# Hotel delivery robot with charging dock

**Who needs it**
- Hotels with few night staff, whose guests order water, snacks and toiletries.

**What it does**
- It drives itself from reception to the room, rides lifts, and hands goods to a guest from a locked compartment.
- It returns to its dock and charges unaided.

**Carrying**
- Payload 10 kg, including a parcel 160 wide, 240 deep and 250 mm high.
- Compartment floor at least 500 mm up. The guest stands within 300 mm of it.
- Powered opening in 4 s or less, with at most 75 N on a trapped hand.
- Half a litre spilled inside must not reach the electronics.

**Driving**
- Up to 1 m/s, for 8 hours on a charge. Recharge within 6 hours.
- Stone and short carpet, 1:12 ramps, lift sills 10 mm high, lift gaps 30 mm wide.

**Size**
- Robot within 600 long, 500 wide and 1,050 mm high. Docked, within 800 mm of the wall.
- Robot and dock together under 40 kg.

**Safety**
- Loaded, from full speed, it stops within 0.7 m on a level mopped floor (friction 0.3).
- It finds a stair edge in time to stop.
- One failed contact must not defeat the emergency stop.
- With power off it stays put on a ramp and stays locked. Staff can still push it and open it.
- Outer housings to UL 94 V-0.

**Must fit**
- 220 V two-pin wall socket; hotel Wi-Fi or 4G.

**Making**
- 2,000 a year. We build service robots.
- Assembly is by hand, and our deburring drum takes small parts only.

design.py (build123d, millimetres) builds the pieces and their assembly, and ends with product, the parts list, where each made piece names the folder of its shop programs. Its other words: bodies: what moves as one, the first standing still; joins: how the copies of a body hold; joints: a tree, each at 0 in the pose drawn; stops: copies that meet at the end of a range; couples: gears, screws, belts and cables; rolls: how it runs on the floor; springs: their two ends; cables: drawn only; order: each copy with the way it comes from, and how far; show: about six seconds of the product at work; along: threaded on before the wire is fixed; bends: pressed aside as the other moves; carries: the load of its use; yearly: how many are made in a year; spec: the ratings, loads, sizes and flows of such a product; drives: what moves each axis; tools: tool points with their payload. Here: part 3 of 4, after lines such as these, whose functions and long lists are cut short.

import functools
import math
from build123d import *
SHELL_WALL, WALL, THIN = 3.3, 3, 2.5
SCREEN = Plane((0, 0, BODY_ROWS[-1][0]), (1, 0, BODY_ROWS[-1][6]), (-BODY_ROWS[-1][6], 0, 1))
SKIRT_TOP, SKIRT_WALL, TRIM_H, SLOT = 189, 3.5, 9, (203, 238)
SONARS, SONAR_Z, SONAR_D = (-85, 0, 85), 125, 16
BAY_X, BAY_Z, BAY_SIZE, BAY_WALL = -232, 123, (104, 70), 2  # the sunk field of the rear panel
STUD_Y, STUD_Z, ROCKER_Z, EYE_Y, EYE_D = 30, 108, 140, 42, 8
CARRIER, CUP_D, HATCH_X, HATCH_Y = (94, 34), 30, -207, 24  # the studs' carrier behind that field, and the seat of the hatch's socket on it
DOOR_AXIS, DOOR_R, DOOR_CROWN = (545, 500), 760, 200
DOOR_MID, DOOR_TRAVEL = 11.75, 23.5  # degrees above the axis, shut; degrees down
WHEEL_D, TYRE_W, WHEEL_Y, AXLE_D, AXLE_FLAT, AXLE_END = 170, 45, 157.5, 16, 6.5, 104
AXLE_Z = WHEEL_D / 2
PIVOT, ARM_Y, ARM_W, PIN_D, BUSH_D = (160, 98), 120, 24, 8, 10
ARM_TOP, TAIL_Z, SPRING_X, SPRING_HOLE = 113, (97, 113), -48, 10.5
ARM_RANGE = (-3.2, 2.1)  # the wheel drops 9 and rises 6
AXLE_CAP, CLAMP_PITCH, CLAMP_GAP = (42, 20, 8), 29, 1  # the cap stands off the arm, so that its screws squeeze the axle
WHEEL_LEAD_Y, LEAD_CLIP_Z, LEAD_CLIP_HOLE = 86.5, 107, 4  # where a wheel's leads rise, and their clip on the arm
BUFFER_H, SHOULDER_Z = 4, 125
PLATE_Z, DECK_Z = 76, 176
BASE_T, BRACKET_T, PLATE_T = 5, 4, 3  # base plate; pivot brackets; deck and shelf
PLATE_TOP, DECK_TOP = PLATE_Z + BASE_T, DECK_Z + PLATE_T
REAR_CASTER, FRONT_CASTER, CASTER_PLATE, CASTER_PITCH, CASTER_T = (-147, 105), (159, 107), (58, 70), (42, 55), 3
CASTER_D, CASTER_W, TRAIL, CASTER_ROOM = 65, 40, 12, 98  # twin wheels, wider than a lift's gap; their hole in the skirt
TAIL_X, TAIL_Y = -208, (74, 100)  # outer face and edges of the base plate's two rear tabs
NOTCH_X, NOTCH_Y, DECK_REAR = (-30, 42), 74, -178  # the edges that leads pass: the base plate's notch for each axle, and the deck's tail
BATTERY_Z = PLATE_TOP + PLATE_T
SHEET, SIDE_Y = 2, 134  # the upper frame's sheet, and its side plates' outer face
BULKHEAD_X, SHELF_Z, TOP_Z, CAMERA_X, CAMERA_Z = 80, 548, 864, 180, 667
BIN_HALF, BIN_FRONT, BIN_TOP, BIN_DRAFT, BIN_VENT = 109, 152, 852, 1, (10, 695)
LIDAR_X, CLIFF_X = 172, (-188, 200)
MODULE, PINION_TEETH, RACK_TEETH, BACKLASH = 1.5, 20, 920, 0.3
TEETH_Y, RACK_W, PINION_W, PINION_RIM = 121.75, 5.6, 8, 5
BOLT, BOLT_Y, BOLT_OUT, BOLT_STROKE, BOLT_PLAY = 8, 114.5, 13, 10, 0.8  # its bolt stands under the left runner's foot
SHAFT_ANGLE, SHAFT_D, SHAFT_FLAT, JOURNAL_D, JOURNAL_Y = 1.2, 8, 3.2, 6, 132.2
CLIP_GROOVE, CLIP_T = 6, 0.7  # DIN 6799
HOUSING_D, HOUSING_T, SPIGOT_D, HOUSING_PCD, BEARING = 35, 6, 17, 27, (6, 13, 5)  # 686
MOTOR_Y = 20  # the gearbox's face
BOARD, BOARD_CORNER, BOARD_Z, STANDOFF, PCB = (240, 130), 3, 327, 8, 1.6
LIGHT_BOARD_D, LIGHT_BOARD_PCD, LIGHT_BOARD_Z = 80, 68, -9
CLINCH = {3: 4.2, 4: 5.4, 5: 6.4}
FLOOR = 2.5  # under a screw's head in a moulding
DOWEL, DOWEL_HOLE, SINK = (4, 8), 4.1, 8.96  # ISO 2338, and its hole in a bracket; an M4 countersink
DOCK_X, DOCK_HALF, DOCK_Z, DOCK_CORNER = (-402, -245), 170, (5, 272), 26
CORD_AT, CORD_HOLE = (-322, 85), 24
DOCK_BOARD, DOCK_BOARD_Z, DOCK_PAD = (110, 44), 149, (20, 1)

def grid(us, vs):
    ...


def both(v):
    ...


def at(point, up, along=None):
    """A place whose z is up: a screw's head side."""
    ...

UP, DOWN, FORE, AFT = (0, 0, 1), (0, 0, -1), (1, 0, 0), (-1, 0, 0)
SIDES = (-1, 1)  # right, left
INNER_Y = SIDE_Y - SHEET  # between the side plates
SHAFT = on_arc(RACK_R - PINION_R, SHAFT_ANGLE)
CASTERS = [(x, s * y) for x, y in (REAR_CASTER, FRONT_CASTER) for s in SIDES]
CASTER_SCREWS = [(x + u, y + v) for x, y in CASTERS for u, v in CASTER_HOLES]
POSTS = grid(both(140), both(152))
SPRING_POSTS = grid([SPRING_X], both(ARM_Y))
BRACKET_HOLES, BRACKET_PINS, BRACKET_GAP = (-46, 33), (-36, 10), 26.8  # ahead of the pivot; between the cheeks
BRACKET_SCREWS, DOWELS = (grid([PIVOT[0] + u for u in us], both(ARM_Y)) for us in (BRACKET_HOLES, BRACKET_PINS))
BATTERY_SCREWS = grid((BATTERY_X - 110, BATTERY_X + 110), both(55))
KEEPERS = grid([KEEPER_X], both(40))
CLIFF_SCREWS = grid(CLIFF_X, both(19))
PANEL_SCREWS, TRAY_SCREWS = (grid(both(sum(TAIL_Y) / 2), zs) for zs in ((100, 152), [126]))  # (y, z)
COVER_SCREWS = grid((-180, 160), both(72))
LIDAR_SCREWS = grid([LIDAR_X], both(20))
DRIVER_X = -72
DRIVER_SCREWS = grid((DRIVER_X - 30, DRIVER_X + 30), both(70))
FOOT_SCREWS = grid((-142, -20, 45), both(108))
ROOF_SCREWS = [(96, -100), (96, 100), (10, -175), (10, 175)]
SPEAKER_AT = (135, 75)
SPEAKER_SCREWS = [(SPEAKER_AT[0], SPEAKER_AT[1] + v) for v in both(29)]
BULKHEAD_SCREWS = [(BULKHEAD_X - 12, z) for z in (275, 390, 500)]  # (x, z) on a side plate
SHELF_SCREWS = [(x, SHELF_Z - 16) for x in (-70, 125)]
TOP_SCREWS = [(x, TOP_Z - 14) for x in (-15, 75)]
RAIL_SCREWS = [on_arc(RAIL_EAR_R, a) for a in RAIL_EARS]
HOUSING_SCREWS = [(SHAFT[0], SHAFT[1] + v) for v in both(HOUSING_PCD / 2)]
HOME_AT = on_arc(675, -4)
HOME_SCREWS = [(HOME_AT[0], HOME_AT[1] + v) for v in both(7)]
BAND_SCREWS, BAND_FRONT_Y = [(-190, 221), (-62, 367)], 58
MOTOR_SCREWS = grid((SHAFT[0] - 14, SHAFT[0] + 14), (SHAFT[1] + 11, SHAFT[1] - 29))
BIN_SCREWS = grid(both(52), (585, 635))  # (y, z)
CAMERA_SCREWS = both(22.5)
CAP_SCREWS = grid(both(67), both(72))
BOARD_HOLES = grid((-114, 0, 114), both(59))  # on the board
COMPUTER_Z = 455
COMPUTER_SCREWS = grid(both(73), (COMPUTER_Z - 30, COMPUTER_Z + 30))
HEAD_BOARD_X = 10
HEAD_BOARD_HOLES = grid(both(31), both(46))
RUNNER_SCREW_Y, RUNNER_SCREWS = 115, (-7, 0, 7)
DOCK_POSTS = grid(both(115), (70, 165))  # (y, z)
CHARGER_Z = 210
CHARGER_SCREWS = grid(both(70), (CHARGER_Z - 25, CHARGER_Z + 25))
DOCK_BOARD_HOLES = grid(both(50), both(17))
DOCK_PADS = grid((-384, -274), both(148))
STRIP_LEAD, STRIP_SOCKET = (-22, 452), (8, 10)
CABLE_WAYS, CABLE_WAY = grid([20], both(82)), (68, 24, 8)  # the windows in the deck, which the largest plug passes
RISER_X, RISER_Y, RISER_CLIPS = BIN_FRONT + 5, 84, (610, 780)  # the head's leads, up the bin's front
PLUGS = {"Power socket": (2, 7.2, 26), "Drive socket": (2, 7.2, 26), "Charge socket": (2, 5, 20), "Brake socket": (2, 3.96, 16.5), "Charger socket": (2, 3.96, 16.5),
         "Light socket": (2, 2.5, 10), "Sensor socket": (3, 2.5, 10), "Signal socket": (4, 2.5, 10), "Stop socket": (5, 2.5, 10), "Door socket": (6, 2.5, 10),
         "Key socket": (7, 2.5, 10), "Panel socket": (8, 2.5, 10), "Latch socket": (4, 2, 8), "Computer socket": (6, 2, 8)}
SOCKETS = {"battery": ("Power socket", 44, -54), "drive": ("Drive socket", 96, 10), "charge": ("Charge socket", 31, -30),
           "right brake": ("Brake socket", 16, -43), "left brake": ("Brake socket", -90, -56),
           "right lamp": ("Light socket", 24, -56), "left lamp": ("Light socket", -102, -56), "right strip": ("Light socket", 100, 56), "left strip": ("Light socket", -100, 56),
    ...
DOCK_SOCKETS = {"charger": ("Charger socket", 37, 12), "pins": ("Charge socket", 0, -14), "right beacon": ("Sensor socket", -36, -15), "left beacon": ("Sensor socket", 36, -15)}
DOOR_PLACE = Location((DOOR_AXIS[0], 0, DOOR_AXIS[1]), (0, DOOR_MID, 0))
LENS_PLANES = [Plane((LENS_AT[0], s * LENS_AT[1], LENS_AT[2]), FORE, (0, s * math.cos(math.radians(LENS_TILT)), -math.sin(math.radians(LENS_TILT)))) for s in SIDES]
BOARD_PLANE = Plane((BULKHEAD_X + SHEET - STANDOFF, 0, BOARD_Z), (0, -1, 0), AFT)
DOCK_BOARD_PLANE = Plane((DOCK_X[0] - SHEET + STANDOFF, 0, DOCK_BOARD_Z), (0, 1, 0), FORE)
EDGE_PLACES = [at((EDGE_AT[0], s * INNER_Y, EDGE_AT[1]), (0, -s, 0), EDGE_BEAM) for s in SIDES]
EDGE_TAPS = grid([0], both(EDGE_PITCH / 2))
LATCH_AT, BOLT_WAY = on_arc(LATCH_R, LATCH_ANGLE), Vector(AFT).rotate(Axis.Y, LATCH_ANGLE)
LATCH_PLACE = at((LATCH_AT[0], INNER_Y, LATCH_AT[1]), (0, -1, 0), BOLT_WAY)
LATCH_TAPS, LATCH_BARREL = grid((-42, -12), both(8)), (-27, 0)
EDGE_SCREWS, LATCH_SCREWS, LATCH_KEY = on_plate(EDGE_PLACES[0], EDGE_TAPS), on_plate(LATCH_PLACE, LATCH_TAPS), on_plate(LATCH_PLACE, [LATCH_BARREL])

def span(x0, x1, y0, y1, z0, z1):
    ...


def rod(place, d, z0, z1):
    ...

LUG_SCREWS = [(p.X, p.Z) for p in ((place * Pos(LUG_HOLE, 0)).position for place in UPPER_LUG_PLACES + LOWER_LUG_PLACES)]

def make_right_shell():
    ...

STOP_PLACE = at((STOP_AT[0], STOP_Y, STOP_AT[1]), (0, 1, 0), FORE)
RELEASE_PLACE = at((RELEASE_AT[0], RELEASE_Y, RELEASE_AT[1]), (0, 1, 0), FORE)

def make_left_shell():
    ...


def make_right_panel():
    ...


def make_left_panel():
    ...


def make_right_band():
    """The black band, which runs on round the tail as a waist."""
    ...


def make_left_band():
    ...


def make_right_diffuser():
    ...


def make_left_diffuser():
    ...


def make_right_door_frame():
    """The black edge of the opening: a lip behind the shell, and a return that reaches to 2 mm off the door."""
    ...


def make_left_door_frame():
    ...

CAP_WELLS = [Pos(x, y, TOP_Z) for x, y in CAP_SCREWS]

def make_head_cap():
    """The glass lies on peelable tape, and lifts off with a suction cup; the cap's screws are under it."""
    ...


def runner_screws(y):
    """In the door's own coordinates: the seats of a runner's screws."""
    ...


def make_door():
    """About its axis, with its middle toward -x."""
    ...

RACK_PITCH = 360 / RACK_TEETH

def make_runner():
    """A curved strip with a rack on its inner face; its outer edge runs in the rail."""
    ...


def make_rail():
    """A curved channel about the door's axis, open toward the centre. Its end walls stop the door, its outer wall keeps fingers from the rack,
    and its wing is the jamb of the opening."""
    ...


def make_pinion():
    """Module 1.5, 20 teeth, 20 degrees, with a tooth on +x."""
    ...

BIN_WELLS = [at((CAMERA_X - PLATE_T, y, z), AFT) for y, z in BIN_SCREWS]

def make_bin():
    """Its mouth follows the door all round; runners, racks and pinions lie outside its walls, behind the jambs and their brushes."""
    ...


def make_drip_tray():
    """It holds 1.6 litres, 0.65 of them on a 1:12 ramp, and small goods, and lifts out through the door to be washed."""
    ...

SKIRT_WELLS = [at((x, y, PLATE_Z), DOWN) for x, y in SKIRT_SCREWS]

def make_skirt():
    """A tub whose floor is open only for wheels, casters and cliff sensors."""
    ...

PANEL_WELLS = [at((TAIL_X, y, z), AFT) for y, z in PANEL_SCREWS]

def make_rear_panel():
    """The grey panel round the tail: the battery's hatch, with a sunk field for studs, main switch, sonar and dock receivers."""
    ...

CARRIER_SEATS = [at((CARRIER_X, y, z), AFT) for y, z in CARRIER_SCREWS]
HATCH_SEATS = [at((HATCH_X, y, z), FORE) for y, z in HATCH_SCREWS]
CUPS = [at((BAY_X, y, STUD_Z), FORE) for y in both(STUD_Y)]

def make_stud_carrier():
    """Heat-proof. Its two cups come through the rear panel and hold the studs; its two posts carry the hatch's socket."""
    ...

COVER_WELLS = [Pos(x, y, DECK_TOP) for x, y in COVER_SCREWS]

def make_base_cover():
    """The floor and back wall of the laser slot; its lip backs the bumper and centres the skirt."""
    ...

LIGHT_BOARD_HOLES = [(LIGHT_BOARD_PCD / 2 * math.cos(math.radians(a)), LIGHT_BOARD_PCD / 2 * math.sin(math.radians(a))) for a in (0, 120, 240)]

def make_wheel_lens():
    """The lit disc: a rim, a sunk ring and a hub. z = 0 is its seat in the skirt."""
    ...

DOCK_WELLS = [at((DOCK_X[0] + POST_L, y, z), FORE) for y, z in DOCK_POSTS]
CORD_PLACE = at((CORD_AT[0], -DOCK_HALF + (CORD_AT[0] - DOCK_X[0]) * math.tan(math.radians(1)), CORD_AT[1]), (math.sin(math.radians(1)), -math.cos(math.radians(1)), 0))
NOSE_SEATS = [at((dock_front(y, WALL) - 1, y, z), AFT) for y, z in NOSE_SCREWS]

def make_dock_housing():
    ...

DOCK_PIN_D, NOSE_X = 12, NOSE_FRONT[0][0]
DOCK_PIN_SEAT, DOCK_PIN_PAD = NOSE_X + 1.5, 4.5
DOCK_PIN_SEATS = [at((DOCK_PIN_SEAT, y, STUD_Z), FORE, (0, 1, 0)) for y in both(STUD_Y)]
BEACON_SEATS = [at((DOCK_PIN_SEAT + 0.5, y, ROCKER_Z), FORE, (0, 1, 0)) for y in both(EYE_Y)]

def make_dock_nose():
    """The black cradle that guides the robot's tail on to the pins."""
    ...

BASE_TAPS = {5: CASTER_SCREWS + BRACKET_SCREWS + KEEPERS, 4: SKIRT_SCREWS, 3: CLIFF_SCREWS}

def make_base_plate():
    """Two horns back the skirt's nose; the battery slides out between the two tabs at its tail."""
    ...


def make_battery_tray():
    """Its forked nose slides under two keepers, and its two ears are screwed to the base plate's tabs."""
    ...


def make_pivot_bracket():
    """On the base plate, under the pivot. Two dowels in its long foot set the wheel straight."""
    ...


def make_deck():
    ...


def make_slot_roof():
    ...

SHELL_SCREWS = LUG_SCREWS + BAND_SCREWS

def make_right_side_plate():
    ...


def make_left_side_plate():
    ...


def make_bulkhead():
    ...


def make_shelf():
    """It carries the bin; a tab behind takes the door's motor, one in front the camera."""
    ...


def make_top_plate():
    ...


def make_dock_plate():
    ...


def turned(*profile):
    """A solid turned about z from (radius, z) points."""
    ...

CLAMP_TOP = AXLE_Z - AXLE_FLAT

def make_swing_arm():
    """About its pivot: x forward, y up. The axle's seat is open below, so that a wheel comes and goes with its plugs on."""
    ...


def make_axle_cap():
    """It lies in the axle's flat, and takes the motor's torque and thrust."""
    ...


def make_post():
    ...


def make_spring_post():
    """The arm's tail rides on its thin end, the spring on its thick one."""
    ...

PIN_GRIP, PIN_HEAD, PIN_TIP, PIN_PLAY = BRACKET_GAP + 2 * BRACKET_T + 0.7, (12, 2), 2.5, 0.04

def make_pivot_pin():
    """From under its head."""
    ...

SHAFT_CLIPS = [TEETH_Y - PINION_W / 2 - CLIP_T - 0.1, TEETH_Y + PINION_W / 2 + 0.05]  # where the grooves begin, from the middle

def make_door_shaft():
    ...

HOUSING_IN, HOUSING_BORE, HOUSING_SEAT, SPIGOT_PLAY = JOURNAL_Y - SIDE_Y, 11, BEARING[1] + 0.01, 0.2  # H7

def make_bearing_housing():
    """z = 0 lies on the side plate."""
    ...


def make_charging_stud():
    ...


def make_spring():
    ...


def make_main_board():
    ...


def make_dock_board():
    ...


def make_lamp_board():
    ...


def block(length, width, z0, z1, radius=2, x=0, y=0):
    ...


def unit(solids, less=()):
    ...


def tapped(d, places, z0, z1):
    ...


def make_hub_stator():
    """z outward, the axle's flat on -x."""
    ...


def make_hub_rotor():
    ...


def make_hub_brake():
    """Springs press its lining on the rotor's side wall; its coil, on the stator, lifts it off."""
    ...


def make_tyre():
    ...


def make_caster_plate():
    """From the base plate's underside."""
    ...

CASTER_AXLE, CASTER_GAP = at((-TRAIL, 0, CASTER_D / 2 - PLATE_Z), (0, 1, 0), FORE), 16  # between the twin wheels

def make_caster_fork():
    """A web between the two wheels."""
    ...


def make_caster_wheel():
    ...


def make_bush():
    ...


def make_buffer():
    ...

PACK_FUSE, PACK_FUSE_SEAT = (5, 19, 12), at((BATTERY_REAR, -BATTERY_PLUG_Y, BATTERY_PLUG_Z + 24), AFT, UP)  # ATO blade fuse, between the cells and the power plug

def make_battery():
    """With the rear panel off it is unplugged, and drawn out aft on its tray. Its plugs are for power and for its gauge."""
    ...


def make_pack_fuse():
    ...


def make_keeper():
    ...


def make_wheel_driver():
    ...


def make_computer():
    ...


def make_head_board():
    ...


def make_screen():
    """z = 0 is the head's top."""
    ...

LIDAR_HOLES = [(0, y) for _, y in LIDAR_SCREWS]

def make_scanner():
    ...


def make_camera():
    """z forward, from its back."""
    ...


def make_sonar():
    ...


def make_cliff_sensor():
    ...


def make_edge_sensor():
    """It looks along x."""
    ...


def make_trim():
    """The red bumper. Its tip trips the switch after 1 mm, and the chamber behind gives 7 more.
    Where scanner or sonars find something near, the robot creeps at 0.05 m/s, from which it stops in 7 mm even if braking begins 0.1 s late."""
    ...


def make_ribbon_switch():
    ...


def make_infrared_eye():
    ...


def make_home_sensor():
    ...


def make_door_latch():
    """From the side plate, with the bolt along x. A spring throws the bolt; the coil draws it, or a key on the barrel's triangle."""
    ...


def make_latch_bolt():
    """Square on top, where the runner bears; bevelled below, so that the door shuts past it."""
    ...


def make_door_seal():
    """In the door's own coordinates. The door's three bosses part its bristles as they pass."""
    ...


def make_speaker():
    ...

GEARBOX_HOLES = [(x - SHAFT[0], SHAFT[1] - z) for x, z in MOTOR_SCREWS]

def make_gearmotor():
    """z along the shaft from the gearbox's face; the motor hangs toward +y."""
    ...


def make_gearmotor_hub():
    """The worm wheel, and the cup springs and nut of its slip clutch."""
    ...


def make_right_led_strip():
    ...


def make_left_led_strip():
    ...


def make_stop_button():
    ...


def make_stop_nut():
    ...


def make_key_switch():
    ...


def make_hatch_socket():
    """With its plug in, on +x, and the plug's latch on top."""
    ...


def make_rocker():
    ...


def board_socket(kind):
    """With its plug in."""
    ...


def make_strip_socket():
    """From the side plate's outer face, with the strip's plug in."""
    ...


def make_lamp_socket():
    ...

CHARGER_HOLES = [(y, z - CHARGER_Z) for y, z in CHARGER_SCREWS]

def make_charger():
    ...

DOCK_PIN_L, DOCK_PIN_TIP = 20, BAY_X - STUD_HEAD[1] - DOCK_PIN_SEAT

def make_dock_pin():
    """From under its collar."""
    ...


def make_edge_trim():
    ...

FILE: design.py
def edge_guard(length, t):
    """It grips the edge of a sheet that lies on z = 0 and runs off toward -y."""
    return unit([span(-length / 2, length / 2, -4.5, 1.5, -1.5, t + 1.5)], [span(-length, length, -5, 0, 0.1, t - 0.1)])


def make_lead_clip():
    """From the arm's face; its ring takes a wheel's two leads along x."""
    eye = at((0, 0, ARM_Y - ARM_W / 2 - WHEEL_LEAD_Y), FORE, UP)
    stem = turned((0, -9), (1.5, -9), (LEAD_CLIP_HOLE / 2 + 0.05, -8), (LEAD_CLIP_HOLE / 2 + 0.05, 0), (5, 0), (5, 1.5), (2.5, 1.5), (2.5, eye.position.Z - 4), (0, eye.position.Z - 4))
    return unit([stem, rod(eye, 10.5, -3, 3)], [rod(eye, 7.4, -4, 4), eye * span(0, 6, -2, 2, -4, 4)])


def make_cable_clip():
    """For a 4 mm lead along y."""
    high = RISER_X - BIN_FRONT
    return unit([block(19, 19, 0, 1.5), block(8, 10, 1.5, high + 3.5, 1)], [rod(at((0, 0, high), (0, 1, 0)), 4.4, -6, 6), span(-1.5, 1.5, -6, 6, high, high + 4)])


MAINS_PLUG_AT = (DOCK_X[0] - 16, 70, 7)  # on the floor behind the dock


def make_mains_plug():
    """Two flat pins, GB 1002; z runs from the cord to the pins."""
    return unit([block(10, 14, 0, 12, 3), block(24, 14, 12, 34, 3), *[block(1.5, 6.4, 34, 50, 0, x) for x in both(6.35)]])


def make_cord_bush():
    """Its barb behind the wall takes a pull on the cord."""
    r = CORD_HOLE / 2
    return unit([turned((4, -12), (r - 1, -12), (r, -10), (r + 0.8, -WALL - 0.1), (r, -WALL - 0.1), (r, 0), (22, 0), (22, 2), (19, 4), (14, 4), (11, 2), (8, 4), (6.5, 14), (4, 14))])


# ---------------------------------------------------------------- standard parts
HEADS = {3: (5.7, 1.65, 2), 4: (7.6, 2.2, 2.5), 5: (9.5, 2.75, 3)}  # ISO 7380: across, high, key


def hexagon(across, z0, z1):
    r = across / math.sqrt(3)
    return Solid.extrude(Face(Wire.make_polygon([(r * math.cos(k * math.pi / 3), r * math.sin(k * math.pi / 3), z0) for k in range(6)])), (0, 0, z1 - z0))


@functools.cache
def button_screw(d, length):
    across, high, key = HEADS[d]
    body = turned((0, -length), (0.38 * d, -length), (d / 2, 0.12 * d - length), (d / 2, 0), (across / 2, 0), (across / 2, 0.15 * high), (0.42 * across, 0.5 * high), (0.2 * across + 0.25, high), (0, high))
    return unit([body], [hexagon(key, 0.4 * high, high)])


@functools.cache
def tapping_screw(length):
    return unit([turned((0, -length), (0.3, -length), (1.45, 2.3 - length), (1.45, 0), (2.75, 0), (2.75, 1.4), (1.8, 2.4), (0, 2.4))],
                [span(-1.3, 1.3, -0.3, 0.3, 1.2, 3), span(-0.3, 0.3, -1.3, 1.3, 1.2, 3)])


@functools.cache
def clinch_nut(d):
    across, high = {3: (6.3, 1.5), 4: (7.9, 2), 5: (8.7, 2)}[d]
    return unit([turned((d / 2, -0.9), (CLINCH[d] / 2, -0.9), (CLINCH[d] / 2, 0), (across / 2, 0), (across / 2, high), (d / 2, high))])


@functools.cache
def ring(bore, outside, high):
    return unit([rod(Pos(), outside, 0, high)], [rod(Pos(), bore, -1, high + 1)])


@functools.cache
def nut(d, across, high):
    return unit([hexagon(across, 0, high)], [rod(Pos(), d, -1, high + 1)])


@functools.cache
def lock_nut(d, across, high):
    return unit([nut(d, across, high), turned((d / 2, high), (0.47 * across, high), (0.4 * across, high + 0.3 * d), (d / 2, high + 0.3 * d))])


def make_sunk_screw():
    return unit([turned((0, -10), (1.6, -10), (2, -9.6), (2, 2 - SINK / 2), (SINK / 2, 0), (0, 0))], [hexagon(2.5, -1.8, 0)])


def make_dowel():
    r, length = DOWEL[0] / 2, DOWEL[1]
    return unit([turned((0, 0), (r - 0.4, 0), (r, 0.4), (r, length - 0.4), (r - 0.4, length), (0, length))])


def make_dock_pad():
    r, high = DOCK_PAD[0] / 2, DOCK_PAD[1]
    return unit([turned((0, -high), (r - 1.6, -high), (r, 0), (0, 0))])


@functools.cache
def make_clip():
    return unit([ring(CLIP_GROOVE, 12, CLIP_T)], [span(0, 7, -2.6, 2.6, -1, 1)])


# ---------------------------------------------------------------- where the copies lie; right before left
def outward(points, y, inward=False):
    """Places on both sides at (x, z), y from the centre."""
    return [at((x, s * y, z), (0, -s if inward else s, 0), UP) for s in SIDES for x, z in points]


def level(points, z, way=UP):
    return [at((x, y, z), way, FORE) for x, y in points]


def facing(points, x, way):
    return [at((x, y, z), way, (0, way[0], 0)) for y, z in points]


def on_board(kind):
    """The main board's sockets of a kind, then the dock's."""
    return [Location(plane) * Pos(u, v, PCB) for plane, sockets in ((BOARD_PLANE, SOCKETS), (DOCK_BOARD_PLANE, DOCK_SOCKETS)) for k, u, v in sockets.values() if k == kind]


def sockets(kind):
    return [p * board_socket(kind) for p in on_board(kind)]


WHEELS = outward([(0, AXLE_Z)], WHEEL_Y)
ARMS = [at((PIVOT[0], s * ARM_Y, PIVOT[1]), (0, -1, 0), FORE) for s in SIDES]
PINS = outward([PIVOT], ARM_Y - BRACKET_GAP / 2 - BRACKET_T)
CASTER_PLACES = level(CASTERS, PLATE_Z)
NOTCHES = [at((sum(NOTCH_X) / 2, s * NOTCH_Y, PLATE_Z), UP, (s, 0, 0)) for s in SIDES]
AXLE_CAPS = level(grid([0], both(ARM_Y)), CLAMP_TOP, DOWN)
LENSES = [Location(p) for p in LENS_PLANES]
SONAR_PLACES = [at((242.6 if y else 245, y, SONAR_Z), FORE) for y in SONARS] + facing([(0, STUD_Z)], BAY_X, AFT)
STUDS = facing(grid(both(STUD_Y), [STUD_Z]), BAY_X, AFT)
RUNNERS = [DOOR_PLACE * Rot(X=a) for a in (180, 0)]
HOUSINGS = outward([SHAFT], SIDE_Y)
HOME = at((HOME_AT[0], -INNER_Y, HOME_AT[1]), (0, 1, 0), FORE)
HEAD_BOARD_Z = TOP_Z - SHEET + STANDOFF
# the shaft is turned so that a gap of the pinions meets the nearest tooth of the racks
TOOTH = DOOR_MID + round((SHAFT_ANGLE - DOOR_MID) / RACK_PITCH) * RACK_PITCH
GEARING = RACK_TEETH / PINION_TEETH
SHAFT_TURN = math.radians(SHAFT_ANGLE + (TOOTH - SHAFT_ANGLE) * GEARING + 180 / PINION_TEETH)
SHAFT_PLACE = at((SHAFT[0], 0, SHAFT[1]), (0, 1, 0), (-math.cos(SHAFT_TURN), 0, math.sin(SHAFT_TURN)))
CLINCH_M4 = {  # by the sheet that holds them
    "Deck-1": level(COVER_SCREWS + DRIVER_SCREWS, DECK_Z, DOWN),
    "Right side plate-1": outward(SHELL_SCREWS, INNER_Y, True)[:len(SHELL_SCREWS)],
    "Left side plate-1": outward(SHELL_SCREWS, INNER_Y, True)[len(SHELL_SCREWS):],
    "Bulkhead-1": outward(BULKHEAD_SCREWS, INNER_Y - SHEET, True) + facing(COMPUTER_SCREWS, BULKHEAD_X + SHEET, FORE),
    "Shelf-1": outward(SHELF_SCREWS, INNER_Y - PLATE_T, True) + facing(BIN_SCREWS, CAMERA_X, FORE) + facing(grid(both(BAND_FRONT_Y), [CAMERA_Z]), CAMERA_X - PLATE_T, AFT),
    "Top plate-1": outward(TOP_SCREWS, INNER_Y - SHEET, True) + level(CAP_SCREWS, TOP_Z - SHEET, DOWN)}

if __name__ == "__main__":
    stator, rotor, tyre, arm, bracket, pin, bush, buffer = make_hub_stator(), make_hub_rotor(), make_tyre(), make_swing_arm(), make_pivot_bracket(), make_pivot_pin(), make_bush(), make_buffer()
    caster_plate, caster_fork, caster_wheel = make_caster_plate(), make_caster_fork(), make_caster_wheel()
    post, spring_post, spring, stud, axle_cap, lead_clip = make_post(), make_spring_post(), make_spring(), make_charging_stud(), make_axle_cap(), make_lead_clip()
    lens, lamp_board, sonar, cliff, eye, dock_pin = make_wheel_lens(), make_lamp_board(), make_sonar(), make_cliff_sensor(), make_infrared_eye(), make_dock_pin()
    runner, rail, seal, pinion, housing = make_runner(), make_rail(), make_door_seal(), make_pinion(), make_bearing_housing()

    lamp_socket, strip_socket, cable_clip, edge_trim, edge_sensor = make_lamp_socket(), make_strip_socket(), make_cable_clip(), make_edge_trim(), make_edge_sensor()
    plate_guard, deck_guard = edge_guard(NOTCH_X[1] - NOTCH_X[0] - 10, BASE_T), edge_guard(104, PLATE_T)
    m3, m4, m5, sunk_screw, dowel, keeper, dock_pad = button_screw(3, 6), button_screw(4, 8), button_screw(5, 12), make_sunk_screw(), make_dowel(), make_keeper(), make_dock_pad()
    assembly = Compound(children=[
        Location() * make_base_plate(),  # Base plate-1
        *[p * plate_guard for p in NOTCHES],  # Plate guard
        *[p * caster_plate for p in CASTER_PLACES],  # Caster plate
        *[p * caster_fork for p in CASTER_PLACES],  # Caster fork
        *[p * CASTER_AXLE * caster_wheel for p in CASTER_PLACES],  # Caster wheel
        *[p * button_screw(5, 8) for p in level(CASTER_SCREWS, PLATE_Z - CASTER_T, DOWN)],  # Caster screw
        *[p * cliff for p in level(grid(CLIFF_X, [0]), PLATE_Z, DOWN)],  # Cliff sensor
        *[p * m3 for p in level(CLIFF_SCREWS, PLATE_Z - 2, DOWN)],  # Cliff screw
        *[p * dowel for p in level(DOWELS, PLATE_TOP - DOWEL[1] / 2)],  # Bracket dowel
        *[p * bracket for p in level(grid([PIVOT[0]], both(ARM_Y)), PLATE_TOP)],  # Pivot bracket
        *[p * button_screw(5, 10) for p in level(BRACKET_SCREWS, PLATE_TOP + BRACKET_T)],  # Bracket screw
        *[p * arm for p in ARMS],  # Swing arm
        *[p * Rot(X=a) * Pos(Z=ARM_W / 2) * bush for p in ARMS for a in (0, 180)],  # Bush
        *[p * pin for p in PINS],  # Pivot pin
        *[p * Pos(Z=PIN_GRIP) * Rot(Z=180) * make_clip() for p in PINS],  # Pivot clip
        *[p * stator for p in WHEELS],  # Hub stator
        *[p * rotor for p in WHEELS],  # Hub rotor
        *[p * Pos(Z=-17.9) * make_hub_brake() for p in WHEELS],  # Hub brake
        *[p * tyre for p in WHEELS],  # Tyre
        *[p * axle_cap for p in AXLE_CAPS],  # Axle cap
        *[p * Pos(x, 0, AXLE_CAP[2]) * button_screw(5, 20) for p in AXLE_CAPS for x in both(CLAMP_PITCH / 2)],  # Axle screw
        *[p * lead_clip for p in outward([(0, LEAD_CLIP_Z)], ARM_Y - ARM_W / 2, True)],  # Lead clip
        *[p * spring_post for p in level(SPRING_POSTS, PLATE_TOP)],  # Spring post
        *[p * buffer for p in level(SPRING_POSTS, PLATE_TOP) + level(SPRING_POSTS, SHOULDER_Z - BUFFER_H)],  # Buffer
        *[p * spring for p in level(SPRING_POSTS, TAIL_Z[1])],  # Spring
        *[p * post for p in level(POSTS, PLATE_TOP) + facing(DOCK_POSTS, DOCK_X[0], FORE)],  # Post
        *[p * m5 for p in level(POSTS + SPRING_POSTS, PLATE_Z, DOWN) + level(POSTS + SPRING_POSTS, DECK_TOP)],  # Post screw
        *[p * keeper for p in level(KEEPERS, PLATE_TOP)],  # Tray keeper
        Location() * make_battery_tray(),  # Battery tray-1
        Pos(Z=BATTERY_Z) * make_battery(),  # Battery-1
        Pos(Z=BATTERY_Z) * PACK_FUSE_SEAT * make_pack_fuse(),  # Pack fuse-1
        *[p * sunk_screw for p in level(BATTERY_SCREWS, PLATE_TOP, DOWN)],  # Battery screw
        *[p * button_screw(5, 8) for p in facing(TRAY_SCREWS, TAIL_X - PLATE_T, AFT)],  # Tray screw
        Location() * make_deck(),  # Deck-1
        *[p * clinch_nut(4) for places in CLINCH_M4.values() for p in places],  # Clinch nut M4
        *[p * clinch_nut(5) for p in level(FOOT_SCREWS, DECK_Z, DOWN)],  # Clinch nut M5
        *[p * clinch_nut(3) for p in outward(HOUSING_SCREWS, INNER_Y, True) + level(SPEAKER_SCREWS, SLOT[1], DOWN)],  # Clinch nut M3
        *[p * edge_trim for p in level(CABLE_WAYS, DECK_Z)],  # Edge trim
        Pos(DECK_REAR, 0, DECK_Z) * Rot(Z=90) * deck_guard,  # Deck guard-1
        Pos(LIDAR_X, 0, DECK_TOP) * make_scanner(),  # Laser scanner-1
        *[p * button_screw(3, 8) for p in level(LIDAR_SCREWS, DECK_Z, DOWN)],  # Scanner screw
        Pos(DRIVER_X, 0, DECK_TOP) * make_wheel_driver(),  # Wheel driver-1
        *[p * m4 for p in level(DRIVER_SCREWS, DECK_TOP + 3)],  # Driver screw
        Location() * make_skirt(),  # Skirt-1
        *[p * Pos(Z=FLOOR) * m4 for p in SKIRT_WELLS + PANEL_WELLS],  # Skirt screw
        *[p * lens for p in LENSES],  # Wheel lens
        *[p * Pos(Z=LIGHT_BOARD_Z - PCB) * lamp_board for p in LENSES],  # Lamp board
        *[p * Pos(Z=LIGHT_BOARD_Z - PCB) * lamp_socket for p in LENSES],  # Lamp socket
        *[p * s * tapping_screw(9.5) for p in LENSES for s in level(LIGHT_BOARD_HOLES, LIGHT_BOARD_Z - PCB, DOWN)],  # Lamp screw
        *[p * sonar for p in SONAR_PLACES],  # Sonar
        Location() * make_rear_panel(),  # Rear panel-1
        Location() * make_stud_carrier(),  # Stud carrier-1
        *[p * Pos(Z=BAY_WALL) * tapping_screw(9.5) for p in CARRIER_SEATS],  # Carrier screw
        *[p * stud for p in STUDS],  # Charging stud
        *[p * Pos(Z=THIN) * nut(5, 8, 2.5) for p in CUPS],  # Stud nut
        *[p * Pos(Z=THIN + 2.5) * ring(5.3, 10, 1) for p in CUPS],  # Ring terminal
        *[p * Pos(Z=THIN + 3.5) * lock_nut(5, 8, 4.7) for p in CUPS],  # Terminal nut
        facing([(HATCH_Y, ROCKER_Z)], HATCH_X, FORE)[0] * make_hatch_socket(),  # Hatch socket-1
        *[p * Pos(Z=2) * tapping_screw(9.5) for p in HATCH_SEATS],  # Hatch screw
        facing([(0, ROCKER_Z)], BAY_X, AFT)[0] * make_rocker(),  # Main switch-1
        *[p * eye for p in facing(grid(both(EYE_Y), [ROCKER_Z]), BAY_X, AFT)],  # Dock receiver
        Location() * make_trim(),  # Trim-1
        Location() * make_ribbon_switch(),  # Bumper switch-1
        Location() * make_base_cover(),  # Base cover-1
        *[p * Pos(Z=FLOOR) * m4 for p in COVER_WELLS],  # Cover screw
        Location() * make_slot_roof(),  # Slot roof-1
        *[p * tapping_screw(9.5) for p in level(ROOF_SCREWS, SLOT[1] + SHEET)],  # Roof screw
        Pos(*SPEAKER_AT, SLOT[1] + SHEET) * make_speaker(),  # Speaker-1
        *[p * m3 for p in level(SPEAKER_SCREWS, SLOT[1] + SHEET + 2)],  # Speaker screw
        Location() * make_right_side_plate(),  # Right side plate-1
        Location() * make_left_side_plate(),  # Left side plate-1
        *[p * Rot(Z=90) * strip_socket for p in outward([STRIP_LEAD], SIDE_Y)],  # Strip socket
        *[p * edge_sensor for p in EDGE_PLACES],  # Edge sensor
        *[p * button_screw(3, 8) for p in outward(EDGE_SCREWS, SIDE_Y)],  # Edge sensor screw
        *[p * button_screw(5, 8) for p in level(FOOT_SCREWS, DECK_TOP + SHEET)],  # Foot screw
        Location() * make_bulkhead(),  # Bulkhead-1
        Location() * make_shelf(),  # Shelf-1
        Location() * make_top_plate(),  # Top plate-1
        *[p * m4 for points in (BULKHEAD_SCREWS, SHELF_SCREWS, TOP_SCREWS) for p in outward(points, SIDE_Y)],  # Frame screw
        *[BOARD_PLANE * Pos(u, v, -STANDOFF) * ring(3, CLINCH[3], STANDOFF) for u, v in BOARD_HOLES],  # Standoff
        *[Pos(HEAD_BOARD_X + u, v, TOP_Z - SHEET) * ring(3, CLINCH[3], STANDOFF) for u, v in HEAD_BOARD_HOLES],  # Standoff
        *[DOCK_BOARD_PLANE * Pos(u, v, -STANDOFF) * ring(3, CLINCH[3], STANDOFF) for u, v in DOCK_BOARD_HOLES],  # Standoff
        Location(BOARD_PLANE) * make_main_board(),  # Main board-1
        Location(DOCK_BOARD_PLANE) * make_dock_board(),  # Dock board-1
        *sockets("Power socket"),  # Power socket
        *sockets("Drive socket"),  # Drive socket
        *sockets("Charge socket"),  # Charge socket
        *sockets("Brake socket"),  # Brake socket
        *sockets("Charger socket"),  # Charger socket
        *sockets("Light socket"),  # Light socket
        *sockets("Sensor socket"),  # Sensor socket
        *sockets("Signal socket"),  # Signal socket
        *sockets("Stop socket"),  # Stop socket
        *sockets("Door socket"),  # Door socket
        *sockets("Panel socket"),  # Panel socket
        *sockets("Key socket"),  # Key socket
        *sockets("Latch socket"),  # Latch socket
        *sockets("Computer socket"),  # Computer socket
        Pos(HEAD_BOARD_X, 0, HEAD_BOARD_Z) * make_head_board(),  # Head board-1
        *[Location(BOARD_PLANE) * Pos(u, v, PCB) * m3 for u, v in BOARD_HOLES],  # Board screw
        *[Pos(HEAD_BOARD_X + u, v, HEAD_BOARD_Z + PCB) * m3 for u, v in HEAD_BOARD_HOLES],  # Board screw
        *[Location(DOCK_BOARD_PLANE) * Pos(u, v, PCB) * m3 for u, v in DOCK_BOARD_HOLES],  # Board screw
        facing([(0, COMPUTER_Z)], BULKHEAD_X, AFT)[0] * make_computer(),  # Computer-1
        *[p * m4 for p in facing(COMPUTER_SCREWS, BULKHEAD_X - 2, AFT)],  # Computer screw
        facing([(0, CAMERA_Z)], CAMERA_X, FORE)[0] * make_camera(),  # Depth camera-1
        *[p * button_screw(3, 8) for p in facing(grid(CAMERA_SCREWS, [CAMERA_Z]), CAMERA_X - PLATE_T, AFT)],  # Camera screw
        at((SHAFT[0], MOTOR_Y, SHAFT[1]), (0, 1, 0), FORE) * make_gearmotor(),  # Door motor-1
        SHAFT_PLACE * Pos(Z=MOTOR_Y) * make_gearmotor_hub(),  # Door motor hub-1
        *[at((x, MOTOR_Y + PLATE_T, z), (0, 1, 0)) * m4 for x, z in MOTOR_SCREWS],  # Motor screw
        SHAFT_PLACE * make_door_shaft(),  # Door shaft-1
        *[SHAFT_PLACE * Pos(Z=y) * pinion for y in both(TEETH_Y)],  # Pinion
        *[SHAFT_PLACE * Pos(Z=s * (z + 0.025 + CLIP_T / 2) - CLIP_T / 2) * make_clip() for z in SHAFT_CLIPS for s in SIDES],  # Shaft clip
        *[p * housing for p in HOUSINGS],  # Bearing housing
        *[p * Pos(Z=HOUSING_IN) * ring(8.3, BEARING[1], BEARING[2]) for p in HOUSINGS],  # Bearing outer ring
        *[p * Pos(Z=HOUSING_IN) * ring(BEARING[0], 8.2, BEARING[2]) for p in HOUSINGS],  # Bearing inner ring
        *[p * button_screw(3, 10) for p in outward(HOUSING_SCREWS, SIDE_Y + HOUSING_T)],  # Housing screw
        HOME * make_home_sensor(),  # Door sensor-1
        *[p * m3 for p in outward(HOME_SCREWS, SIDE_Y)[:2]],  # Sensor screw
        LATCH_PLACE * make_door_latch(),  # Door latch-1
        LATCH_PLACE * make_latch_bolt(),  # Latch bolt-1
        *[p * button_screw(3, 8) for p in outward(LATCH_SCREWS, SIDE_Y)[4:]],  # Latch screw
        Location() * make_bin(),  # Bin-1
        *[p * cable_clip for p in facing(grid(both(RISER_Y), RISER_CLIPS), BIN_FRONT, FORE)],  # Cable clip
        *[p * Pos(Z=FLOOR) * m4 for p in BIN_WELLS],  # Bin screw
        Pos(Z=SHELF_Z + WALL) * make_drip_tray(),  # Drip tray-1
        DOOR_PLACE * make_door(),  # Door-1
        *[p * runner for p in RUNNERS],  # Runner
        *[p * s * tapping_screw(13) for p in RUNNERS for s in runner_screws(RUNNER_SCREW_Y)],  # Runner screw
        *[Pos(DOOR_AXIS[0], 0, DOOR_AXIS[1]) * Rot(X=a) * rail for a in (180, 0)],  # Rail
        *[p * tapping_screw(9.5) for p in outward(RAIL_SCREWS, SIDE_Y)],  # Rail screw
        *[p * seal for p in RUNNERS],  # Door seal
        Location() * make_right_shell(),  # Right shell-1
        Location() * make_left_shell(),  # Left shell-1
        Location() * make_right_door_frame(),  # Right door frame-1
        Location() * make_left_door_frame(),  # Left door frame-1
        STOP_PLACE * make_stop_button(),  # Stop button-1
        STOP_PLACE * Pos(Z=-WALL - 5) * make_stop_nut(),  # Stop nut-1
        RELEASE_PLACE * make_key_switch(),  # Brake switch-1
        RELEASE_PLACE * Pos(Z=-WALL - 3) * nut(19, 22, 3),  # Brake switch nut-1
        Location() * make_right_panel(),  # Right panel-1
        Location() * make_left_panel(),  # Left panel-1
        *[p * m4 for p in outward(LUG_SCREWS, SIDE_Y + FLOOR)],  # Shell screw
        Location() * make_right_band(),  # Right band-1
        Location() * make_left_band(),  # Left band-1
        Location() * make_right_diffuser(),  # Right diffuser-1
        Location() * make_left_diffuser(),  # Left diffuser-1
        Location() * make_right_led_strip(),  # Right LED strip-1
        Location() * make_left_led_strip(),  # Left LED strip-1
        *[p * m4 for p in outward(BAND_SCREWS, SIDE_Y + FLOOR) + facing(grid(both(BAND_FRONT_Y), [CAMERA_Z]), CAMERA_X + FLOOR, FORE)],  # Band screw
        Location() * make_head_cap(),  # Head cap-1
        *[p * Pos(Z=FLOOR) * m4 for p in CAP_WELLS],  # Cap screw
        Location(SCREEN) * make_screen(),  # Touch screen-1
        Location() * make_dock_plate(),  # Dock plate-1
        *[p * dock_pad for p in level(DOCK_PADS, DOCK_PAD[1])],  # Dock pad
        Location() * make_dock_housing(),  # Dock housing-1
        Location() * make_dock_nose(),  # Dock nose-1
        *[p * Pos(Z=FLOOR) * m5 for p in DOCK_WELLS] + [p * m5 for p in facing(DOCK_POSTS, DOCK_X[0] - SHEET, AFT)],  # Dock screw
        *[p * tapping_screw(13) for p in NOSE_SEATS],  # Nose screw
        *[p * dock_pin for p in DOCK_PIN_SEATS],  # Dock pin
        *[p * Pos(Z=-DOCK_PIN_PAD - 3) * nut(DOCK_PIN_D, 15, 3) for p in DOCK_PIN_SEATS],  # Dock pin nut
        *[p * eye for p in BEACON_SEATS],  # Dock beacon
        facing([(0, CHARGER_Z)], DOCK_X[0], FORE)[0] * make_charger(),  # Charger-1
        *[p * m4 for p in facing(CHARGER_SCREWS, DOCK_X[0] - SHEET, AFT)],  # Charger screw
        CORD_PLACE * make_cord_bush(),  # Cord bush-1
        at(MAINS_PLUG_AT, (0, 1, 0), FORE) * make_mains_plug(),  # Mains plug-1
    ])


# ---------------------------------------------------------------- the product
def bought(what, finish, grams, **more):
    return {"bought": what, "finish": finish, "grams": grams, **more}


def copies(name, *numbers):
    """Copies by number; a range stands for all in it."""
    return [f"{name}-{k}" for n in numbers for k in (n if isinstance(n, range) else [n])]


def upto(last, first=1):
    return range(first, last + 1)


WHITE, BLACK, STEEL = "#f1f0ec plastic", "#141416 plastic", "zinc steel"
MADE = [
    ("ABS V0", WHITE, ["Right shell", "Left shell", "Right panel", "Left panel", "Head cap", "Door", "Dock housing"]), ("ABS", WHITE, ["Bin"]),
    ("ABS V0", BLACK, ["Right band", "Left band", "Right door frame", "Left door frame", "Skirt", "Base cover", "Dock nose"]),
    ("ABS V0", "#6f706c plastic", ["Rear panel"]), ("PBT-GF30 V0", BLACK, ["Stud carrier"]),
    ("PC V0", "#7fd0ff plastic", ["Right diffuser", "Left diffuser"]), ("PC V0", "#3f5fe0 plastic", ["Wheel lens"]),
    ("acetal (POM)", "white plastic", ["Runner"]), ("PA6-GF30", "black plastic", ["Rail", "Pinion"]), ("PP", "#d5d5d0 plastic", ["Drip tray"]),
    ("mild steel S235", STEEL, ["Base plate", "Pivot bracket"]), ("steel C45", STEEL, ["Axle cap"]), ("steel DC01", "#d8d8d4 paint", ["Dock plate"]),
    ("aluminium 5052-H32", "aluminium", ["Deck", "Bulkhead", "Shelf", "Top plate", "Right side plate", "Left side plate", "Battery tray"]),
    ("aluminium 5052-H32", "black paint", ["Slot roof"]),
    ("aluminium 6061-T6", "aluminium", ["Swing arm", "Post", "Spring post", "Bearing housing"]),
    ("stainless steel 303", "stainless steel", ["Pivot pin", "Door shaft"]), ("brass C360", "brass", ["Charging stud"]),
    ("spring steel", "blackened steel", ["Spring"]), ("FR4", "green", ["Main board", "Lamp board", "Dock board"])]
# the machine screws come with a locking patch on their threads
STANDARD = {
    "ISO7380 M3x6": ["Cliff screw", "Board screw", "Speaker screw", "Sensor screw"], "ISO7380 M3x8": ["Scanner screw", "Camera screw", "Edge sensor screw", "Latch screw"], "ISO7380 M3x10": ["Housing screw"],
    "ISO7380 M5x8": ["Caster screw", "Foot screw", "Tray screw"], "ISO7380 M5x10": ["Bracket screw"], "ISO7380 M5x12": ["Post screw", "Dock screw"], "ISO7380 M5x20": ["Axle screw"], "ISO10642 M4x10": ["Battery screw"],
    "ISO7380 M4x8": ["Skirt screw", "Driver screw", "Cover screw", "Frame screw", "Computer screw", "Motor screw", "Bin screw", "Shell screw", "Band screw", "Cap screw", "Charger screw"],
    "TAPPING 2.9x9.5": ["Lamp screw", "Roof screw", "Rail screw", "Carrier screw", "Hatch screw"], "TAPPING 2.9x13": ["Runner screw", "Nose screw"],
    "CLINCH M3": ["Clinch nut M3"], "CLINCH M4": ["Clinch nut M4"], "CLINCH M5": ["Clinch nut M5"], "STANDOFF M3x8": ["Standoff"], "ISO2338 4x8": ["Bracket dowel"], "FOOT 20x1": ["Dock pad"],
    "DIN6799 6": ["Pivot clip", "Shaft clip"], "ISO4035 M5": ["Stud nut"], "ISO7040 M5": ["Terminal nut"], "BEARING 686": ["Bearing outer ring", "Bearing inner ring"], "SWITCH rocker": ["Main switch"]}
HUB = "6.5 inch hub servo motor 24 V 150 W, plain axle 16 with a flat, two 6002 bearings, lip seal, Hall sensors, 4096-count encoder and spring-applied brake 4 N m 8 W"
SWIVEL, GEARMOTOR = "twin-wheel swivel castor 65 mm, ball race, 50 kg", "worm gear motor 24 V 10 W 60 rpm 0.6 N m, hollow D shaft with slip clutch 0.85 N m, Hall encoder"
STOP, STRIP = "emergency stop button 22 mm, two NC contacts, with its nut", "flexible LED strip 12 V 3 W blue, 10 x 300"
PACK = "LiFePO4 battery pack 25.6 V 22 Ah 30 A, 40 A peak, with protection, thermistor, a fuse holder at its plug and a coulomb counter on CAN"
BUMPER = "safety edge 9 x 14 x 1550, hollow EPDM profile with a ribbon switch and 8.2 k end resistor, self-adhesive"
SOLENOID = "solenoid bolt 12 V 6 W, 10 mm stroke, sprung shut, 1000 N across the bolt, with bolt switch and release by triangular key"
KEY_SWITCH = "key switch 19 mm 24 V 3 A, spring return, two NC contacts and one NO, with its nut"

pieces = {name: {"folder": name.lower().replace(" ", "_"), "material": material, "finish": finish} for material, finish, names in MADE for name in names}
pieces |= {name: {"bought": size} for size, names in STANDARD.items() for name in names}
pieces["Band screw"]["finish"] = "blackened steel"
pieces["Base plate"]["threads"] = [t for d, places in BASE_TAPS.items() for t in tapped(d, places, PLATE_Z, PLATE_TOP)]
pieces |= {
    "Hub stator": bought(HUB, "steel", 1350), "Hub rotor": bought(HUB, "black paint", 1050), "Hub brake": bought(HUB, "steel", 200),
    "Tyre": bought("solid tyre 170 x 45 for the hub motor", "black rubber", 420, material="rubber"),
    "Caster plate": bought(SWIVEL, STEEL, 110), "Caster fork": bought(SWIVEL, STEEL, 75), "Caster wheel": bought(SWIVEL, "grey plastic", 95),
    "Bush": bought("flanged polymer plain bearing 8 x 10 x 10", "#d9c878 plastic", 0.6, material="acetal (POM)"),
    "Buffer": bought("rubber buffer ring 8 x 15 x 4", "black rubber", 0.6, material="rubber"),
    "Battery": bought(PACK, "#27498c plastic", 5300, threads=tapped(4, BATTERY_SCREWS, 0, 9)), "Pack fuse": bought("ATO blade fuse 40 A 32 V", "orange plastic", 2),
    "Tray keeper": bought("shoulder screw DIN 923 M5 x 4", STEEL, 4, threads=[{"male": True, "d": 5, "pitch": 0.8, "from": [0, 0, 0], "to": [0, 0, -7]}]),
    "Wheel driver": bought("two-channel hub servo driver 24 V 2 x 15 A, CAN", "black paint", 420),
    "Computer": bought("fanless navigation computer 12 V 20 W, with CAN and a 3 W audio amplifier", "#4a4d52 paint", 650),
    "Head board": bought("Android board 12 V 6 W with Wi-Fi, 4G and aerials", "green", 90),
    "Touch screen": bought("7 inch touch display 1024 x 600 5 V 2 W, bonded to its cover glass", "#303336 plastic", 290, material="glass"),
    "Laser scanner": bought("laser scanner 270 degrees 12 V 3.6 W", BLACK, 130, threads=tapped(3, LIDAR_HOLES, 0, 7)),
    "Depth camera": bought("USB depth camera 5 V 2 W", BLACK, 75, threads=tapped(3, grid(CAMERA_SCREWS, [0]), 0, 6)),
    "Sonar": bought("ultrasonic sensor 16 mm 5 V, bus type", "#2b2b2e plastic", 10),
    "Cliff sensor": bought("infrared distance sensor 5 V", BLACK, 5),
    "Edge sensor": bought("infrared time-of-flight distance sensor 5 V, 2 m, 15 degrees in zones, 60 Hz", BLACK, 6, threads=tapped(3, EDGE_TAPS, 0, 7)),
    "Trim": bought(BUMPER, "#c8283a rubber", 95, material="rubber EPDM"), "Bumper switch": bought(BUMPER, "black rubber", 25, material="rubber EPDM"),
    "Dock receiver": bought("infrared receiver 8 mm 5 V", "#3a1016 plastic", 2), "Dock beacon": bought("infrared beacon 8 mm 5 V", "#3a1016 plastic", 2),
    "Door sensor": bought("reflex light switch 5 V", BLACK, 8, threads=tapped(3, grid([0], both(7)), 0, 7)),
    "Speaker": bought("loudspeaker 48 mm 4 ohm 3 W", "blackened steel", 55),
    "Door motor": bought(GEARMOTOR, "steel", 330, threads=tapped(4, GEARBOX_HOLES, 0, -8)), "Door motor hub": bought(GEARMOTOR, "brass", 55),
    "Door latch": bought(SOLENOID, STEEL, 120, threads=tapped(3, LATCH_TAPS, 0, 7)), "Latch bolt": bought(SOLENOID, "steel", 18),
    "Door seal": bought("self-adhesive nylon brush strip 4 x 10.5 x 355", BLACK, 5, material="PA6", flexible=True),
    "Right LED strip": bought(STRIP, "white plastic", 9), "Left LED strip": bought(STRIP, "white plastic", 9),
    "Stop button": bought(STOP, "red plastic", 38, threads=[{"male": True, "d": 22, "pitch": 1, "from": [0, 0, 0], "to": [0, 0, -14]}]),
    "Stop nut": bought(STOP, BLACK, 3, threads=[{"male": False, "d": 22, "pitch": 1, "from": [0, 0, 0], "to": [0, 0, 5]}]),
    "Brake switch": bought(KEY_SWITCH, "chrome", 35, threads=[{"male": True, "d": 19, "pitch": 1, "from": [0, 0, 0], "to": [0, 0, -14]}]),
    "Brake switch nut": bought(KEY_SWITCH, "chrome", 3, threads=[{"male": False, "d": 19, "pitch": 1, "from": [0, 0, 0], "to": [0, 0, 3]}]),
    "Ring terminal": bought("ring terminal M5", "brass", 0.5, material="copper"),
    "Power socket": bought("XT60 connector 30 A, 60 A peak, male, with its plug", "yellow plastic", 7),
    "Drive socket": bought("XT60 connector 30 A, 60 A peak, female, with its plug", "yellow plastic", 7),
    "Charge socket": bought("XT30 connector 15 A, keyed, with its plug", "yellow plastic", 2),
    **{kind: bought("JST VH connector 10 A, 2 poles, keyed, with its plug", "white plastic", 1.5) for kind in ("Brake socket", "Charger socket")},
    **{kind: bought(f"JST XH connector, {poles} poles, keyed, with its plug", "white plastic", poles / 5) for kind, (poles, pitch, _) in PLUGS.items() if pitch == 2.5},
    "Strip socket": bought("panel connector 3 mm pitch, 2 poles, snap-in, keyed, with its plug", BLACK, 1.5),
    "Latch socket": bought("JST PH connector, 4 poles, keyed, with its plug", "white plastic", 0.5),
    "Computer socket": bought("JST PH connector, 6 poles, keyed, with its plug", "white plastic", 0.7),
    "Hatch socket": bought("wire-to-wire connector 4.2 mm pitch, 8 poles, 9 A, keyed and latched, with mounting ears and its plug", "white plastic", 8),
    "Lamp socket": bought("JST PH connector, 2 poles, side entry, keyed, with its plug", "white plastic", 0.3),
    "Charger": bought("enclosed class II charger 100-240 V, 29.2 V 5 A, fused", BLACK, 780, threads=tapped(4, CHARGER_HOLES, 0, 9)),
    "Dock pin": bought("sprung charging pin M12 x 1, 10 A", "brass", 18, threads=[{"male": True, "d": DOCK_PIN_D, "pitch": 1, "from": [0, 0, 0], "to": [0, 0, -DOCK_PIN_L]}]),
    "Dock pin nut": bought("panel nut M12 x 1", "brass", 2, threads=[{"male": False, "d": DOCK_PIN_D, "pitch": 1, "from": [0, 0, 0], "to": [0, 0, 3]}]),
    "Edge trim": bought("rubber edge trim for a 3 mm panel", "black rubber", 3, material="rubber"),
    "Plate guard": bought("clip-on edge guard with steel core, for a 5 mm panel, 62 long", "black rubber", 3, material="rubber"),
    "Deck guard": bought("clip-on edge guard with steel core, for a 3 mm panel, 104 long", "black rubber", 4, material="rubber"),
    "Lead clip": bought("push-in stand-off cable clip for a 4 mm hole, 7 mm bundle", BLACK, 0.8, material="PA6"),
    "Cable clip": bought("self-adhesive cable clip 19 x 19 for 4 mm", "white plastic", 0.9),
    "Mains plug": bought("moulded two-pin mains plug 250 V 10 A, on its cord", "#55524e plastic", 20),
    "Cord bush": bought("strain relief grommet with cord grip, 24 mm hole", "#b9b9b4 plastic", 9, material="rubber")}

CLINCHED, count = {}, 0
for sheet, places in CLINCH_M4.items():
    CLINCHED[sheet] = copies("Clinch nut M4", upto(count + len(places), count + 1))
    count += len(places)
HANDS, RUN = ("Right", "Left"), 450
KINDS = [kind for kind, _, _ in (*SOCKETS.values(), *DOCK_SOCKETS.values())]
SOCKET_COPIES = [f"{kind}-{KINDS[:k + 1].count(kind)}" for k, kind in enumerate(KINDS)]
MAIN_SOCKET_COPIES, DOCK_SOCKET_COPIES = SOCKET_COPIES[:len(SOCKETS)], SOCKET_COPIES[len(SOCKETS):]

DOCK = ["Dock plate-1", "Dock housing-1", "Dock nose-1", "Dock board-1", "Charger-1", "Cord bush-1", "Mains plug-1", *copies("Post", upto(8, 5)), *copies("Dock screw", upto(8)),
        *copies("Nose screw", upto(4)), *copies("Dock pin", 1, 2), *copies("Dock pin nut", 1, 2), *copies("Charger screw", upto(4)), *copies("Dock beacon", 1, 2),
        *copies("Dock pad", upto(4)), *copies("Standoff", upto(14, 11)), *copies("Board screw", upto(14, 11)), *DOCK_SOCKET_COPIES]

bodies = {"frame": ["Base plate-1"], "dock": DOCK,
          "door": ["Door-1", *copies("Runner", 1, 2), *copies("Runner screw", upto(6))], "bolt": ["Latch bolt-1"],
          "door shaft": ["Door shaft-1", "Door motor hub-1", *copies("Pinion", 1, 2), *copies("Shaft clip", upto(4)), *copies("Bearing inner ring", 1, 2)]}
joins = [[n, sheet, "press"] for sheet, nuts in CLINCHED.items() for n in nuts]
joins += [[n, "Deck-1", "press"] for n in copies("Clinch nut M5", upto(6))]
joins += [[n, "Bulkhead-1", "press"] for n in copies("Standoff", upto(6))] + [[n, "Top plate-1", "press"] for n in copies("Standoff", upto(10, 7))]
joins += [[n, "Slot roof-1", "press"] for n in copies("Clinch nut M3", 5, 6)] + [[n, "Bin-1", "glue"] for n in copies("Cable clip", upto(4))]
joins += [[n, "Dock plate-1", "press"] for n in copies("Standoff", upto(14, 11))] + [[n, "Dock plate-1", "glue"] for n in copies("Dock pad", upto(4))]
joins += [[n, "Main board-1", "solder"] for n in MAIN_SOCKET_COPIES] + [[n, "Dock board-1", "solder"] for n in DOCK_SOCKET_COPIES]
joins += [[n, "Base plate-1", "press"] for n in copies("Bracket dowel", upto(4))] + [[n, "Skirt-1", "glue"] for n in copies("Sonar", upto(3))]
joins += [["Sonar-4", "Rear panel-1", "glue"], ["Main switch-1", "Rear panel-1", "snap"], ["Deck guard-1", "Deck-1", "clamp"], ["Touch screen-1", "Head cap-1", "glue"],
          ["Trim-1", "Base cover-1", "glue"], ["Drip tray-1", "Bin-1", "rests"], ["Cord bush-1", "Dock housing-1", "snap"], ["Pack fuse-1", "Battery-1", "press"]]
# the door has no pin: its runners slide in rails that are curved about this axis
joints = [{"name": "door", "type": "hinge", "on": "frame", "moves": "door", "at": [DOOR_AXIS[0], 0, DOOR_AXIS[1]], "axis": [0, -1, 0], "range": [0, DOOR_TRAVEL], "after": {"bolt": BOLT_STROKE}},
          {"name": "bolt", "type": "slide", "on": "frame", "moves": "bolt", "at": [LATCH_AT[0], BOLT_Y, LATCH_AT[1]], "axis": list(-BOLT_WAY), "range": [0, BOLT_STROKE]},
          {"name": "door shaft", "type": "hinge", "on": "frame", "moves": "door shaft", "at": [SHAFT[0], 0, SHAFT[1]], "axis": [0, -1, 0]},
          # no guide joins the two: the dock stands on the floor, and the robot drives off it and back
          {"name": "dock", "type": "slide", "on": "frame", "moves": "dock", "at": [NOSE_X, 0, STUD_Z], "axis": [-1, 0, 0], "range": [0, RUN], "loose": True}]
# the door's motor turns the shaft, whose two pinions drive the racks; the bridge's 0.5 A sets the peak
drives = [{"joint": "door", "by": ["Door motor-1", "Door motor hub-1"], "rated": 0.6 * GEARING, "peak": 0.72 * GEARING, "speed": 360 / GEARING, "brake": True},
          {"joint": "bolt", "by": ["Door latch-1", "Latch bolt-1"], "rated": 3, "peak": 6, "speed": 100}]
stops, springs, rolling = [{"joint": "door", "at": angle, "between": ["Runner-1", "Rail-1"]} for angle in (0, DOOR_TRAVEL)], [], []
stops += [{"joint": "bolt", "at": stroke, "between": ["Latch bolt-1", "Door latch-1"]} for stroke in (0, BOLT_STROKE)]
for k, s, hand in zip((1, 2), SIDES, HANDS):
    swing, wheel = f"{hand.lower()} arm", f"{hand.lower()} wheel"
    bodies[swing] = [f"{n}-{k}" for n in ("Swing arm", "Hub stator", "Hub brake", "Axle cap", "Lead clip")] + copies("Bush", 2 * k - 1, 2 * k) + copies("Axle screw", 2 * k - 1, 2 * k)
    bodies[wheel] = [f"Hub rotor-{k}", f"Tyre-{k}"]
    joins += [[n, f"Swing arm-{k}", "press"] for n in copies("Bush", 2 * k - 1, 2 * k)] + [[n, f"Spring post-{k}", "press"] for n in copies("Buffer", k, k + 2)]
    joins += [[n, f"{hand} side plate-1", "press"] for n in copies("Clinch nut M3", 2 * k - 1, 2 * k)]
    joins += [[f"Tyre-{k}", f"Hub rotor-{k}", "press"], [f"Wheel lens-{k}", "Skirt-1", "glue"], [f"Edge trim-{k}", "Deck-1", "snap"], [f"Strip socket-{k}", f"{hand} side plate-1", "snap"],
              [f"Lead clip-{k}", f"Swing arm-{k}", "press"], [f"Plate guard-{k}", "Base plate-1", "clamp"], [f"Door seal-{k}", f"Rail-{k}", "glue"],
              [f"Dock receiver-{k}", "Rear panel-1", "glue"], [f"Dock beacon-{k}", "Dock nose-1", "glue"],
              [f"Bearing inner ring-{k}", "Door shaft-1", "press"], [f"Lamp socket-{k}", f"Lamp board-{k}", "solder"],
              [f"{hand} door frame-1", f"{hand} shell-1", "glue"], [f"{hand} diffuser-1", f"{hand} band-1", "glue"], [f"{hand} LED strip-1", f"{hand} diffuser-1", "glue"]]
    joints += [{"name": swing, "type": "hinge", "on": "frame", "moves": swing, "at": [PIVOT[0], s * ARM_Y, PIVOT[1]], "axis": [0, 1, 0], "range": list(ARM_RANGE)},
               {"name": wheel, "type": "hinge", "on": swing, "moves": wheel, "at": [0, s * WHEEL_Y, AXLE_Z], "axis": [0, 1, 0]}]
    stops += [{"joint": swing, "at": angle, "between": [f"Swing arm-{k}", f"Buffer-{n}"]} for angle, n in zip(ARM_RANGE, (k, k + 2))]
    springs.append({"copy": f"Spring-{k}", "from": [swing, [SPRING_X, s * ARM_Y, TAIL_Z[1]]], "to": ["frame", [SPRING_X, s * ARM_Y, DECK_Z]]})
    drives.append({"joint": wheel, "by": [f"Hub stator-{k}", f"Hub rotor-{k}"], "rated": 5, "peak": 12, "speed": 675, "brake": True})
    rolling.append([wheel, f"Tyre-{k}"])
for k, (x, y) in enumerate(CASTERS, 1):
    swivel, wheel = f"caster {k} swivel", f"caster {k} wheel"
    bodies |= {swivel: [f"Caster fork-{k}"], wheel: [f"Caster wheel-{k}"]}
    joints += [{"name": swivel, "type": "hinge", "on": "frame", "moves": swivel, "at": [x, y, PLATE_Z - 9], "axis": [0, 0, 1]},
               {"name": wheel, "type": "hinge", "on": swivel, "moves": wheel, "at": [x - TRAIL, y, CASTER_D / 2], "axis": [0, 1, 0]}]
    rolling.append([wheel, f"Caster wheel-{k}"])


def lead(d, colour, *corners, body="frame"):
    """A cable by its corners, each rounded to 3.4 diameters; of a wheel's lead, the arm carries what lies below its clip."""
    path, through = [Vector(c) for c in corners], []
    ways = [(b - a).normalized() for a, b in zip(path, path[1:])]
    for corner, a, b in zip(path[1:], ways, ways[1:]):
        back = 3.4 * d * math.tan(math.radians(a.get_angle(b)) / 2)
        through += [(corner - a * back, a), (corner + b * back, b)]
    points = [(path[0], ways[0]), *through, (path[-1], ways[-1])]
    own = len(points) if body in ("frame", "dock") else 4
    return {"d": d, "finish": f"{colour} rubber", "through": [[body if k < own else "frame", [round(v, 2) for v in p], [round(v, 3) for v in w]] for k, (p, w) in enumerate(points)]}


def pair(*corners, d=1.5, apart=1.6, body="frame"):
    """A red and a black wire side by side."""
    path = [Vector(c) for c in corners]
    ways = [(b - a).normalized() for a, b in zip(path, path[1:])]
    aside = [ways[0].cross(Vector(UP)).normalized() * apart / 2]
    for way, mitre in zip(ways, [*(a + b for a, b in zip(ways, ways[1:])), ways[-1]]):
        aside.append(aside[-1] - way * aside[-1].dot(mitre) / way.dot(mitre))
    return [lead(d, colour, *(p + a * s for p, a in zip(path, aside)), body=body) for s, colour in zip(SIDES, ("red", "black"))]


def socket(name, x, shift=0):
    """From a socket's plug straight out to x."""
    plane, (kind, u, v) = (BOARD_PLANE, SOCKETS[name]) if name in SOCKETS else (DOCK_BOARD_PLANE, DOCK_SOCKETS[name])
    plug = plane.from_local_coords((u, v, PCB + PLUGS[kind][2])) + Vector(0, shift, 0)
    return tuple(plug), (x, plug.Y, plug.Z)


def astern(name, y, rise=-134, drop=-190):
    """From a socket over the wheel driver, then under the cover to behind the deck's guarded edge."""
    return *socket(name, rise), (rise, y, UNDER_COVER), (drop, y, UNDER_COVER)
